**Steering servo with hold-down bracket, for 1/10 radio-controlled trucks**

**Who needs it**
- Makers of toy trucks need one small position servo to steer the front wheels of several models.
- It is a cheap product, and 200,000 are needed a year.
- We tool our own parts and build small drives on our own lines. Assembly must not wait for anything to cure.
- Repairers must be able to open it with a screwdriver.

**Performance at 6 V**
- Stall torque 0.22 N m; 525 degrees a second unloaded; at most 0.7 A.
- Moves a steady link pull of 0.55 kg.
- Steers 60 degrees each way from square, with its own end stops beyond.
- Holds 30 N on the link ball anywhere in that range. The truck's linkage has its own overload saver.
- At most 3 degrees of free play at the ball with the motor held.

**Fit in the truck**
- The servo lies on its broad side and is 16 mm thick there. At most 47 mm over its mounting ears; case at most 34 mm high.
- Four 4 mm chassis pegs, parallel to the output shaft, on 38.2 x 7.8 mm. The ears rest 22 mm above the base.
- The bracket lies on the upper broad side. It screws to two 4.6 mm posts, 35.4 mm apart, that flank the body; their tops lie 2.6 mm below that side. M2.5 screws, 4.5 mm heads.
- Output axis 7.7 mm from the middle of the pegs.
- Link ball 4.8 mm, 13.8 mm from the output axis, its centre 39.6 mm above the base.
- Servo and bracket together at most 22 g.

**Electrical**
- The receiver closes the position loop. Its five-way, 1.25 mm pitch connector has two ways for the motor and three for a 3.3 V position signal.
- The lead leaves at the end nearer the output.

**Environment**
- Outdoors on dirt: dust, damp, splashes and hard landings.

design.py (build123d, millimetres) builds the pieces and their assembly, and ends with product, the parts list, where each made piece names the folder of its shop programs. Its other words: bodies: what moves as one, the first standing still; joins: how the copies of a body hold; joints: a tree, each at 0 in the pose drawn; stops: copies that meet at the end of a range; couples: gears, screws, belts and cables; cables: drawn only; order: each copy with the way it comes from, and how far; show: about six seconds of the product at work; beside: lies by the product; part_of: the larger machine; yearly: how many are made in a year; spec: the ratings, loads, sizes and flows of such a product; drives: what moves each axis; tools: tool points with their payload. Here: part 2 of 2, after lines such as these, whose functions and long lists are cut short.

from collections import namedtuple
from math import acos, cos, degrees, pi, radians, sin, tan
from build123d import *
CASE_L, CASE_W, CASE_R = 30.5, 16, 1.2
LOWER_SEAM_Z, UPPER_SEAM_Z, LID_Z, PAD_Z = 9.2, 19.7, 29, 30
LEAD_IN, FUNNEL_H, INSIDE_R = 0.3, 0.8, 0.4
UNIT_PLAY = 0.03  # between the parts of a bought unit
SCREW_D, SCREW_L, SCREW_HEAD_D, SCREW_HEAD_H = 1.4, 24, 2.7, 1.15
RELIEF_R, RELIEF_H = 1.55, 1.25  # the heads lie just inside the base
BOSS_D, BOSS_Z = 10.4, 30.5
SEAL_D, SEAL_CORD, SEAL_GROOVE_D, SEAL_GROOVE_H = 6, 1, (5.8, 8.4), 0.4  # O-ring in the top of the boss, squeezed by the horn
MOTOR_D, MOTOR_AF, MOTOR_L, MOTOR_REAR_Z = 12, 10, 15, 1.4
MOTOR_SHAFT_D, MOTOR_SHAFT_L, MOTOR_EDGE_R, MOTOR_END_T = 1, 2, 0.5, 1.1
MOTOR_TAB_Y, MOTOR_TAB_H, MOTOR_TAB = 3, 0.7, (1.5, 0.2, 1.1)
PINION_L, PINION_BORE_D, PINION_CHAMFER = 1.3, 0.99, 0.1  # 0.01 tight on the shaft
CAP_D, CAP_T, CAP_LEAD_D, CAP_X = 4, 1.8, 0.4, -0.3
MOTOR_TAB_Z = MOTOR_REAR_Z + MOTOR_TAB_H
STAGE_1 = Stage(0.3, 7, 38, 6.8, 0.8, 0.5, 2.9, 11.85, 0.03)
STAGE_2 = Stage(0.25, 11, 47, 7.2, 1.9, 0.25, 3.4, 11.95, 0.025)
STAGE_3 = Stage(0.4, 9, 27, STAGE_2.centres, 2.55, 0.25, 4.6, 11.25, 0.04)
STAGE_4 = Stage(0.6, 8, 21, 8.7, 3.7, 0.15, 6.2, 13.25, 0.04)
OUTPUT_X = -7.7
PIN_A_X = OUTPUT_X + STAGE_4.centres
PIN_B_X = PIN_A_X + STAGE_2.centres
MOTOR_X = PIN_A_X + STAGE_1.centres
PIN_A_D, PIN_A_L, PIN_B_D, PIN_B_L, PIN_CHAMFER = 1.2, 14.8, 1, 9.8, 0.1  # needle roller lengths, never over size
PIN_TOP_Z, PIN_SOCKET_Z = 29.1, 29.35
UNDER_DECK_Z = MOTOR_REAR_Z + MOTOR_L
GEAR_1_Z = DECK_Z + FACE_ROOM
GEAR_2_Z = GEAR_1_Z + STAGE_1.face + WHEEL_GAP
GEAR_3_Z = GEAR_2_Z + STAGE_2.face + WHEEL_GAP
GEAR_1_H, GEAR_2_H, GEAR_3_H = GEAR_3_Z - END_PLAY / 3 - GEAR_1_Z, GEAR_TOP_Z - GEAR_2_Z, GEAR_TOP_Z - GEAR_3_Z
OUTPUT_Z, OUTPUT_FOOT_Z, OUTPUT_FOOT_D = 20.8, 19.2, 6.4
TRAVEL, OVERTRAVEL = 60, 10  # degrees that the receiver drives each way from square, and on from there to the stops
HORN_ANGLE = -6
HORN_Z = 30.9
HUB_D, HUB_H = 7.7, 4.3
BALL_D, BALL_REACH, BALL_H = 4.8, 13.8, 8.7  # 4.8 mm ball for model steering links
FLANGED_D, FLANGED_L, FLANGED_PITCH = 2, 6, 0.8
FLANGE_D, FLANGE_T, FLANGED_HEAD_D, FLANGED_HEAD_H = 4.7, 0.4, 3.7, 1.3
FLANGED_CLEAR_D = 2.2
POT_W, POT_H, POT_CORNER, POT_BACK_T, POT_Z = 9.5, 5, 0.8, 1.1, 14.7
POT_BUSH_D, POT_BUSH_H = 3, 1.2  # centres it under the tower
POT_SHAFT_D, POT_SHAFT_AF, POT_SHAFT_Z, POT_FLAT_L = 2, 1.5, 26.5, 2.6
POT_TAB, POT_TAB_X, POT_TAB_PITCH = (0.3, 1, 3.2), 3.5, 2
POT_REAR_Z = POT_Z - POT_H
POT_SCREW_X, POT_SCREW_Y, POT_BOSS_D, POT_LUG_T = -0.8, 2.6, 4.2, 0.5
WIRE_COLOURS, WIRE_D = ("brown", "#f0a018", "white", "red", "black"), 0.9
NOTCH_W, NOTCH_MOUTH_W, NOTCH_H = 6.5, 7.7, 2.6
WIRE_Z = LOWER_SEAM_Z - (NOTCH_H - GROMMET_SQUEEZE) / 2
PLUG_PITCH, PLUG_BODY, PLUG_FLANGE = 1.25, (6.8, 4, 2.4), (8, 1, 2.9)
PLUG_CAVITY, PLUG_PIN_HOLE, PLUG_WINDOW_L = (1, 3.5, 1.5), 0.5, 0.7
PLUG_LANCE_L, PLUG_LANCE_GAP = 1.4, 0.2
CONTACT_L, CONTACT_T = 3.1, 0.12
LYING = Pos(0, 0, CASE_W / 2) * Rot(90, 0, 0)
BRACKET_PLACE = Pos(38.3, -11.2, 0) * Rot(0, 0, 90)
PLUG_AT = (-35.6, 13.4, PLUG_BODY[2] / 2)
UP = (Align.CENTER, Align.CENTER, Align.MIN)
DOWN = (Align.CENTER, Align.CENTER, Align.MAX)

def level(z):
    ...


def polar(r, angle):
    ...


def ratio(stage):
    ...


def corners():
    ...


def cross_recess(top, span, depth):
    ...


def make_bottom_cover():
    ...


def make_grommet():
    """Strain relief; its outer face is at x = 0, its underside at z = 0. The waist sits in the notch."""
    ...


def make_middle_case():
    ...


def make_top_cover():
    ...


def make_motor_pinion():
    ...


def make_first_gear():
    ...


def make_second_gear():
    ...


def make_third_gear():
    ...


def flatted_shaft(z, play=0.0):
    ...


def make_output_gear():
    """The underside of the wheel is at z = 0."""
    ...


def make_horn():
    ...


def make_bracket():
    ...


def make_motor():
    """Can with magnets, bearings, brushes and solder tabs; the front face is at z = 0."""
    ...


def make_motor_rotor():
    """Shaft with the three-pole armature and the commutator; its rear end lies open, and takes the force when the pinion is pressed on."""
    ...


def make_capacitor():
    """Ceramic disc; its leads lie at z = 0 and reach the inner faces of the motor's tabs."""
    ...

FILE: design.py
def make_potentiometer():
    """Body with track and three solder tabs; the seating face is at z = 0."""
    with BuildPart() as body:
        Box(POT_W, POT_W, POT_H, align=DOWN)
        chamfer(body.edges().filter_by(Axis.Z), POT_CORNER)
        chamfer(body.edges().group_by(Axis.Z)[-1], LEAD_IN)
        with BuildSketch(level(-POT_H)):
            with Locations((POT_SCREW_X - OUTPUT_X, POT_SCREW_Y)):
                Circle(POT_BOSS_D / 2)
                Rectangle(POT_BOSS_D, POT_BOSS_D, align=(Align.MAX, Align.CENTER))
                Circle(FLANGED_CLEAR_D / 2, mode=Mode.SUBTRACT)
        extrude(amount=POT_LUG_T)
        with Locations((POT_TAB_X, 0, -POT_H)), GridLocations(0, POT_TAB_PITCH, 1, 3):
            Box(*POT_TAB, align=DOWN)
        Cylinder(POT_BUSH_D / 2, POT_BUSH_H, align=UP)
        chamfer(body.edges().group_by(Axis.Z)[-1], PIN_CHAMFER)
        with Locations((0, 0, POT_BUSH_H)):
            Hole((POT_SHAFT_D + UNIT_PLAY) / 2, POT_BUSH_H + POT_H - POT_BACK_T)
    return body.part


def make_potentiometer_shaft():
    top = POT_SHAFT_Z - POT_Z
    with BuildPart() as shaft:
        with Locations((0, 0, top - POT_FLAT_L)):
            Cylinder(POT_SHAFT_D / 2, top - POT_FLAT_L + POT_H - POT_BACK_T - UNIT_PLAY, align=DOWN)
        extrude(flatted_shaft(top - POT_FLAT_L), amount=POT_FLAT_L)
        chamfer(shaft.edges().group_by(Axis.Z)[-1], LEAD_IN)
    return shaft.part


def dowel(d, length):
    with BuildPart() as pin:
        Cylinder(d / 2, length, align=UP)
        chamfer(pin.edges().filter_by(GeomType.CIRCLE), PIN_CHAMFER)
    return pin.part


def make_pin_a():
    return dowel(PIN_A_D, PIN_A_L)


def make_pin_b():
    return dowel(PIN_B_D, PIN_B_L)


def make_case_screw():
    with BuildPart() as screw:
        Cylinder(SCREW_HEAD_D / 2, SCREW_HEAD_H, align=UP)
        fillet(screw.edges().group_by(Axis.Z)[-1], SCREW_HEAD_H / 2)
        Cylinder(SCREW_D / 2, SCREW_L, align=DOWN)
        chamfer(screw.edges().group_by(Axis.Z)[0], SCREW_D / 3)
        add(cross_recess(SCREW_HEAD_H, SCREW_D, 0.7 * SCREW_HEAD_H), mode=Mode.SUBTRACT)
    return screw.part


def make_flanged_screw():
    with BuildPart() as screw:
        Cylinder(FLANGE_D / 2, FLANGE_T, align=UP)
        fillet(screw.edges().group_by(Axis.Z)[-1], FLANGE_T / 2)
        Cylinder(FLANGED_HEAD_D / 2, FLANGED_HEAD_H, align=UP)
        fillet(screw.edges().group_by(Axis.Z)[-1], 0.65 * FLANGED_HEAD_H)
        Cylinder(FLANGED_D / 2, FLANGED_L, align=DOWN)
        chamfer(screw.edges().group_by(Axis.Z)[0], FLANGED_D / 4)
        add(cross_recess(FLANGED_HEAD_H, 0.7 * FLANGED_HEAD_D, 0.8 * FLANGED_HEAD_H), mode=Mode.SUBTRACT)
    return screw.part


def make_sealing_ring():
    """O-ring, as flat as the horn squeezes it; its underside is at z = 0."""
    height = SEAL_GROOVE_H + HORN_Z - BOSS_Z
    width = height + pi * (SEAL_CORD ** 2 - height ** 2) / (4 * height)
    with BuildPart() as ring:
        with BuildSketch(Plane.XZ):
            with Locations(((SEAL_D + SEAL_CORD) / 2, height / 2)):
                SlotOverall(width, height)
        revolve(axis=Axis.Z)
    return ring.part


def make_plug():
    """Housing; the wires enter at y = 0, on z = 0."""
    rear = (Align.CENTER, Align.MIN, Align.CENTER)
    length, top = PLUG_BODY[1], PLUG_BODY[2] / 2
    with BuildPart() as plug:
        Box(*PLUG_BODY, align=rear)
        chamfer(plug.edges().group_by(Axis.Y)[-1], PLUG_LANCE_GAP)
        with Locations((0, 0, (PLUG_FLANGE[2] - PLUG_BODY[2]) / 2)):
            Box(*PLUG_FLANGE, align=rear)
        with GridLocations(PLUG_PITCH, 0, len(WIRE_COLOURS), 1):
            Box(*PLUG_CAVITY, align=rear, mode=Mode.SUBTRACT)
            Box(PLUG_PIN_HOLE, length, PLUG_PIN_HOLE, align=rear, mode=Mode.SUBTRACT)
        with BuildSketch(level(top)):
            with GridLocations(PLUG_PITCH, 0, len(WIRE_COLOURS), 1):
                with Locations((0, PLUG_FLANGE[1])):
                    Rectangle(PLUG_CAVITY[0], PLUG_LANCE_L + PLUG_WINDOW_L, align=(Align.CENTER, Align.MIN))
                    Rectangle(PLUG_CAVITY[0] - 2 * PLUG_LANCE_GAP, PLUG_LANCE_L, align=(Align.CENTER, Align.MIN), mode=Mode.SUBTRACT)
        extrude(amount=-top, mode=Mode.SUBTRACT)
    return plug.part


def make_contact():
    """Crimp barrel and socket, as a sleeve along Y."""
    width, height = PLUG_CAVITY[0] - UNIT_PLAY, PLUG_CAVITY[2] - UNIT_PLAY
    with BuildPart() as contact:
        with BuildSketch(Plane.XZ):
            RectangleRounded(width, height, 2 * CONTACT_T)
            RectangleRounded(width - 2 * CONTACT_T, height - 2 * CONTACT_T, CONTACT_T, mode=Mode.SUBTRACT)
        extrude(amount=-CONTACT_L)
    return contact.part


def pinion_angle(stage, wheel_angle, toward):
    """Where a pinion stands in mesh with its wheel; it lies from the wheel in the direction toward."""
    return toward + 180 + 180 / stage.pinion + (toward - wheel_angle) * ratio(stage)


# ---- Where the shafts stand for the horn's angle
GEAR_3_ANGLE = pinion_angle(STAGE_4, HORN_ANGLE, 0)
GEAR_2_ANGLE = pinion_angle(STAGE_3, GEAR_3_ANGLE, 0)
GEAR_1_ANGLE = pinion_angle(STAGE_2, GEAR_2_ANGLE, 180)
MOTOR_ANGLE = pinion_angle(STAGE_1, GEAR_1_ANGLE, 0)
PINION_Z = UNDER_DECK_Z + MOTOR_SHAFT_L - PINION_L
CONTACT_Y = PLUG_CAVITY[1] - CONTACT_L
WAYS = range(-(len(WIRE_COLOURS) // 2), len(WIRE_COLOURS) // 2 + 1)


def shaft(x, z, angle=0.0):
    return LYING * Pos(x, 0, z) * Rot(0, 0, angle)


def point(x, y, z):
    """A point of the servo, as it lies."""
    return [x, -z, y + CASE_W / 2]


def way(x, y, z):
    """A direction in the servo, as it lies."""
    return [x, -z, y]


if __name__ == "__main__":
    case_screw, flanged_screw, contact = make_case_screw(), make_flanged_screw(), make_contact()
    head_down = Rot(180, 0, 0)
    assembly = Compound(children=[
        LYING * make_middle_case(),  # Middle case-1
        LYING * make_top_cover(),  # Top cover-1
        LYING * make_bottom_cover(),  # Bottom cover-1
        shaft(-CASE_L / 2, LOWER_SEAM_Z - NOTCH_H) * make_grommet(),  # Grommet-1
        *[LYING * Pos(0, 0, RELIEF_H) * place * head_down * case_screw for place in corners()],  # Case screw
        shaft(MOTOR_X, UNDER_DECK_Z) * make_motor(),  # Motor-1
        shaft(MOTOR_X, UNDER_DECK_Z, MOTOR_ANGLE) * make_motor_rotor(),  # Motor rotor-1
        shaft(MOTOR_X, PINION_Z, MOTOR_ANGLE) * make_motor_pinion(),  # Motor pinion-1
        shaft(CAP_X, MOTOR_TAB_Z) * make_capacitor(),  # Capacitor-1
        shaft(PIN_A_X, PIN_TOP_Z - PIN_A_L) * make_pin_a(),  # Long gear pin-1
        shaft(PIN_B_X, PIN_TOP_Z - PIN_B_L) * make_pin_b(),  # Short gear pin-1
        shaft(PIN_A_X, GEAR_1_Z, GEAR_1_ANGLE) * make_first_gear(),  # First gear-1
        shaft(PIN_B_X, GEAR_2_Z, GEAR_2_ANGLE) * make_second_gear(),  # Second gear-1
        shaft(PIN_A_X, GEAR_3_Z, GEAR_3_ANGLE) * make_third_gear(),  # Third gear-1
        shaft(OUTPUT_X, OUTPUT_Z, HORN_ANGLE) * make_output_gear(),  # Output gear-1
        shaft(OUTPUT_X, POT_Z) * make_potentiometer(),  # Potentiometer-1
        shaft(OUTPUT_X, POT_Z, HORN_ANGLE) * make_potentiometer_shaft(),  # Potentiometer shaft-1
        shaft(OUTPUT_X, BOSS_Z - SEAL_GROOVE_H) * make_sealing_ring(),  # Sealing ring-1
        shaft(OUTPUT_X, HORN_Z, HORN_ANGLE) * make_horn(),  # Horn-1
        shaft(OUTPUT_X, HORN_Z + HUB_H, HORN_ANGLE) * flanged_screw,  # Flanged screw-1
        LYING * Pos(POT_SCREW_X, POT_SCREW_Y, POT_REAR_Z) * head_down * flanged_screw,  # Flanged screw-2
        Pos(PLUG_AT) * make_plug(),  # Plug-1
        *[Pos(PLUG_AT) * Pos(k * PLUG_PITCH, CONTACT_Y, 0) * contact for k in WAYS],  # Plug contact
        BRACKET_PLACE * make_bracket(),  # Bracket-1
    ])

# The lead outside the case, from the plug to the notch: middle, step from wire to wire, heading
LEAD = [((PLUG_AT[0], PLUG_AT[1] + 1, PLUG_AT[2]), (PLUG_PITCH, 0, 0), (0, -1, 0)),
        ((-34.5, 6.6, 2.2), (1, 0.2, 0.1), (0.2, -1, 0.15)),
        ((-32.6, -0.6, 4), (0.75, 0.35, 0.45), (0.3, -1, 0.25)),
        ((-29, -6.7, 5.6), (0.45, 0.2, 0.95), (0.65, -0.7, 0.1)),
        ((-22, -9.1, 6.4), (-0.05, -0.5, 0.95), (1, 0, 0.15))]
DIVE_X, SPREAD_X, PASS_X, LEVEL_X = -12.8, -10.2, -7, -0.5  # where the wires part inside


def wire(k):
    """Way k of the lead: brown, yellow and white end on the potentiometer, red and black pass under them to the motor."""
    through = [([m + k * s for m, s in zip(middle, step)], list(heading)) for middle, step, heading in LEAD]
    along, y = way(1, 0, 0), k * WIRE_D
    through.append((point(-CASE_L / 2 - LEAD_IN, y, WIRE_Z), along))
    if k <= 0:
        tab_x = OUTPUT_X + POT_TAB_X - POT_TAB[0] / 2
        through += [(point(SPREAD_X, y, WIRE_Z), along), (point(tab_x, (k + 1) * POT_TAB_PITCH, WIRE_Z), along)]
    else:
        side = -1 if k == 1 else 1
        tab_y = side * (MOTOR_TAB_Y + MOTOR_TAB[1] / 2 + WIRE_D / 2)
        through += [(point(DIVE_X, y, WIRE_Z), along),
                    (point(PASS_X, (2 * y + tab_y) / 3, (WIRE_Z + MOTOR_TAB_Z) / 2), way(1, (tab_y - y) / 8, -0.8)),
                    (point(LEVEL_X, tab_y, MOTOR_TAB_Z), along), (point(MOTOR_X - (MOTOR_AF + MOTOR_TAB[0]) / 2, tab_y, MOTOR_TAB_Z), along)]
    return [["case", at, heading] for at, heading in through]


def hinge(name, body, x, z, **more):
    return {"name": name, "type": "hinge", "on": "case", "moves": body, "at": point(x, 0, z), "axis": SHAFT_WAY, **more}


SHAFT_WAY, BASE_WAY = way(0, 0, 1), way(0, 0, -1)
STEERING_RANGE = [-TRAVEL - HORN_ANGLE, TRAVEL - HORN_ANGLE]
STOP_ANGLES = [STEERING_RANGE[0] - OVERTRAVEL, STEERING_RANGE[1] + OVERTRAVEL]
BALL_X, BALL_Y = polar(BALL_REACH, 90 + HORN_ANGLE)
BALL_AT = point(OUTPUT_X + BALL_X, BALL_Y, HORN_Z + BALL_H)
CASE_SCREWS = [f"Case screw-{n}" for n in range(1, 5)]
CONTACTS = [f"Plug contact-{n}" for n in range(1, len(WIRE_COLOURS) + 1)]
MOTOR = "N20 brushed DC motor 6 V 16000 rpm, stall 1.75 mN m at 0.6 A, 1 mm shaft, side tabs"
POTENTIOMETER = "9 mm rotary potentiometer 5 kohm linear 0.05 W, 220 degrees, 3 mm bush, mounting lug, flatted 2 mm shaft"
PLUG = "5-way 1.25 mm pitch plug with crimp contacts (PicoBlade pattern), 1 A"

# At the horn: 1.75 mN m x 183 x 0.92 a greased mesh gives a good 0.22 N m at stall, a third of it running; 16000 rpm / 183 = 525 degrees a second
STALL_TORQUE, RUNNING_TORQUE, SPEED = 0.22, 0.075, 525
FINGER = 30  # newtons on the ball anywhere in the range, held by the motor through all four meshes

product = {
    "name": "Five-wire RC steering servo with hold-down bracket",
    "yearly": 200000,
    "part_of": "1/10 radio-controlled truck",
    "pieces": {
        "Top cover": {"folder": "top_cover", "material": "PA6", "finish": "black plastic"},
        "Middle case": {"folder": "middle_case", "material": "PA6", "finish": "black plastic"},
        "Bottom cover": {"folder": "bottom_cover", "material": "PA6", "finish": "black plastic"},
        "Grommet": {"folder": "grommet", "material": "TPE", "finish": "black rubber"},
        "Horn": {"folder": "horn", "material": "PA6-GF30", "finish": "black plastic"},
        "Bracket": {"folder": "bracket", "material": "PA6", "finish": "black plastic"},
        "Motor pinion": {"folder": "motor_pinion", "material": "brass C360", "finish": "brass"},
        "First gear": {"folder": "first_gear", "material": "PA6", "finish": "white plastic"},
        "Second gear": {"folder": "second_gear", "material": "acetal (POM)", "finish": "white plastic"},
        "Third gear": {"folder": "third_gear", "material": "PA6-GF30", "finish": "#efe9d8 plastic"},
        "Output gear": {"folder": "output_gear", "material": "PBT-GF30", "finish": "#efe9d8 plastic"},
        "Long gear pin": {"bought": f"hardened and ground needle pin {PIN_A_D}x{PIN_A_L}, length +0/-0.2, 58 HRC", "material": "bearing steel 100Cr6", "finish": "steel", "grams": 0.13},
        "Short gear pin": {"bought": f"hardened and ground needle pin {PIN_B_D}x{PIN_B_L}, length +0/-0.2, 58 HRC", "material": "bearing steel 100Cr6", "finish": "steel", "grams": 0.06},
        "Case screw": {"bought": f"TAPPING {SCREW_D}x{SCREW_L}", "finish": "blackened steel"},
        "Flanged screw": {"bought": f"flanged pan-head thread-forming screw {FLANGED_D}x{FLANGED_L}, cross recess, nickel-plated", "material": "steel", "finish": "nickel", "grams": 0.25,
                          "threads": [{"male": True, "d": FLANGED_D, "pitch": -FLANGED_PITCH, "from": [0, 0, 0], "to": [0, 0, -FLANGED_L]}]},
        "Sealing ring": {"bought": f"O-ring {SEAL_D}x{SEAL_CORD}, NBR, 70 Shore A", "material": "NBR rubber", "finish": "black rubber", "grams": 0.02},
        "Motor": {"bought": MOTOR, "material": "steel", "finish": "zinc steel", "grams": 4.4},
        "Motor rotor": {"bought": MOTOR, "material": "steel", "finish": "steel", "grams": 1.6},
        "Capacitor": {"bought": "ceramic disc capacitor 100 nF 50 V", "material": "ceramic", "finish": "#c8782a plastic", "grams": 0.1},
        "Potentiometer": {"bought": POTENTIOMETER, "material": "PBT-GF30", "finish": "#28553c plastic", "grams": 1.2},
        "Potentiometer shaft": {"bought": POTENTIOMETER, "material": "brass", "finish": "brass", "grams": 0.35},
        "Plug": {"bought": PLUG, "material": "PA6", "finish": "white plastic", "grams": 0.05},
        "Plug contact": {"bought": PLUG, "material": "phosphor bronze", "finish": "tin", "grams": 0.01},
    },
    "bodies": {
        "case": ["Middle case-1", "Top cover-1", "Bottom cover-1", "Sealing ring-1"],
        "output": ["Output gear-1", "Horn-1", "Flanged screw-1", "Potentiometer shaft-1"],
        "third gear": ["Third gear-1"],
        "second gear": ["Second gear-1"],
        "first gear": ["First gear-1"],
        "rotor": ["Motor rotor-1", "Motor pinion-1"],
    },
    "joins": [
        ["Motor-1", "Middle case-1", "press"],  # between its five ribs
        ["Long gear pin-1", "Middle case-1", "press"],
        ["Short gear pin-1", "Middle case-1", "press"],
        ["Horn-1", "Output gear-1", "press"],  # on the spline, and under its screw
        ["Potentiometer shaft-1", "Output gear-1", "press"],  # keyed by the flat; only the slot's three ribs are tight
        ["Motor pinion-1", "Motor rotor-1", "press"],
        ["Capacitor-1", "Motor-1", "solder"],
    ],
    "joints": [
        hinge("steering", "output", OUTPUT_X, LID_Z, range=STEERING_RANGE),
        hinge("third gear", "third gear", PIN_A_X, GEAR_3_Z + GEAR_3_H / 2),
        hinge("second gear", "second gear", PIN_B_X, GEAR_2_Z + GEAR_2_H / 2),
        hinge("first gear", "first gear", PIN_A_X, GEAR_1_Z + GEAR_1_H / 2),
        hinge("rotor", "rotor", MOTOR_X, UNDER_DECK_Z),
    ],
    "stops": [{"joint": "steering", "at": end, "between": ["Output gear-1", "Top cover-1"]} for end in STOP_ANGLES],
    "couples": [
        {"follows": "third gear", "drive": "steering", "ratio": -ratio(STAGE_4), "between": ["Third gear-1", "Output gear-1"]},
        {"follows": "second gear", "drive": "third gear", "ratio": -ratio(STAGE_3), "between": ["Second gear-1", "Third gear-1"]},
        {"follows": "first gear", "drive": "second gear", "ratio": -ratio(STAGE_2), "between": ["First gear-1", "Second gear-1"]},
        {"follows": "rotor", "drive": "first gear", "ratio": -ratio(STAGE_1), "between": ["Motor pinion-1", "First gear-1"]},
    ],
    "drives": [{"joint": "steering", "by": ["Motor-1", "Motor rotor-1"], "rated": RUNNING_TORQUE, "peak": STALL_TORQUE, "speed": SPEED, "brake": False}],
    "tools": [{"on": "Horn-1", "at": BALL_AT, "payload_kg": 0.55}],
    # Motor rail: up to 6 V in either polarity from the receiver's H-bridge, 0.1 A with no load on the horn and 0.6 A at stall,
    #   through plug ways 4 and 5 (1 A) and the red and black wires (28 AWG) to the motor's tabs, with 100 nF across them.
    # Sensor rail: 3.3 V, 0.7 mA from the receiver, through ways 1 and 3, brown and white, to the ends of the track;
    #   the wiper returns on yellow, way 2, to the receiver's analogue input.
    "cables": [{"d": WIRE_D, "finish": f"{colour} plastic", "through": wire(k)} for k, colour in zip(WAYS, WIRE_COLOURS)],
    "order": [
        {"put": ["Middle case-1"]},
        {"put": ["Long gear pin-1", "Short gear pin-1"], "from": SHAFT_WAY, "travel": 14},
        {"put": ["Potentiometer-1", "Potentiometer shaft-1"], "from": BASE_WAY, "travel": 20},
        {"put": ["Flanged screw-2"], "from": BASE_WAY, "travel": 10},
        {"group": "motor", "steps": [
            {"put": ["Motor-1", "Motor rotor-1"]},
            {"put": ["Motor pinion-1"], "from": SHAFT_WAY, "travel": 4},
            {"put": ["Capacitor-1"], "from": BASE_WAY, "travel": 6},
        ]},
        {"put": ["@motor"], "from": BASE_WAY, "travel": 14},
        # Each gear is greased, and turned a little until it drops into mesh
        {"put": ["First gear-1"], "from": SHAFT_WAY, "travel": 13},
        {"put": ["Second gear-1"], "from": SHAFT_WAY, "travel": 12},
        {"put": ["Output gear-1"], "from": SHAFT_WAY, "travel": 11},
        {"put": ["Third gear-1"], "from": SHAFT_WAY, "travel": 13},
        {"put": ["Top cover-1"], "from": SHAFT_WAY, "travel": 16},
        # The lead comes crimped; its wires go through the grommet and are soldered to the tabs before the grommet is laid in
        {"group": "plug", "steps": [{"put": ["Plug-1"]}, *({"put": [contact], "from": [0, -1, 0], "travel": 5} for contact in CONTACTS)]},
        {"put": ["@plug"], "from": [0, 0, 1], "travel": 6},
        {"put": ["Grommet-1"], "from": BASE_WAY, "travel": 4},
        {"put": ["Bottom cover-1"], "from": BASE_WAY, "travel": 10},
        {"put": CASE_SCREWS, "from": BASE_WAY, "travel": 26},
        {"put": ["Sealing ring-1"], "from": SHAFT_WAY, "travel": 6},
        {"put": ["Horn-1"], "from": SHAFT_WAY, "travel": 6},
        {"put": ["Flanged screw-1"], "from": SHAFT_WAY, "travel": 8},
        {"put": ["Bracket-1"], "from": [0, 0, 1], "travel": 10},
    ],
    "beside": ["Bracket-1"],  # sold loose; the truck's own screws hold it over the servo
    "show": [
        {"move": {"steering": 45 - HORN_ANGLE}, "seconds": 1.2},
        {"move": {"steering": -45 - HORN_ANGLE}, "seconds": 1.8},
        {"move": {"steering": 25 - HORN_ANGLE}, "seconds": 1.2},
        {"move": {"steering": -15 - HORN_ANGLE}, "seconds": 1},
        {"move": {"steering": 0}, "seconds": 0.8},
    ],
    "spec": {
        "grams": 19.8,
        "volts": 6,
        "loads": [{"joint": "steering", "newton_metres": STALL_TORQUE},
                  {"on": "Horn-1", "newtons": FINGER, "way": [1, 0, 0], "at": BALL_AT}],
    },
}
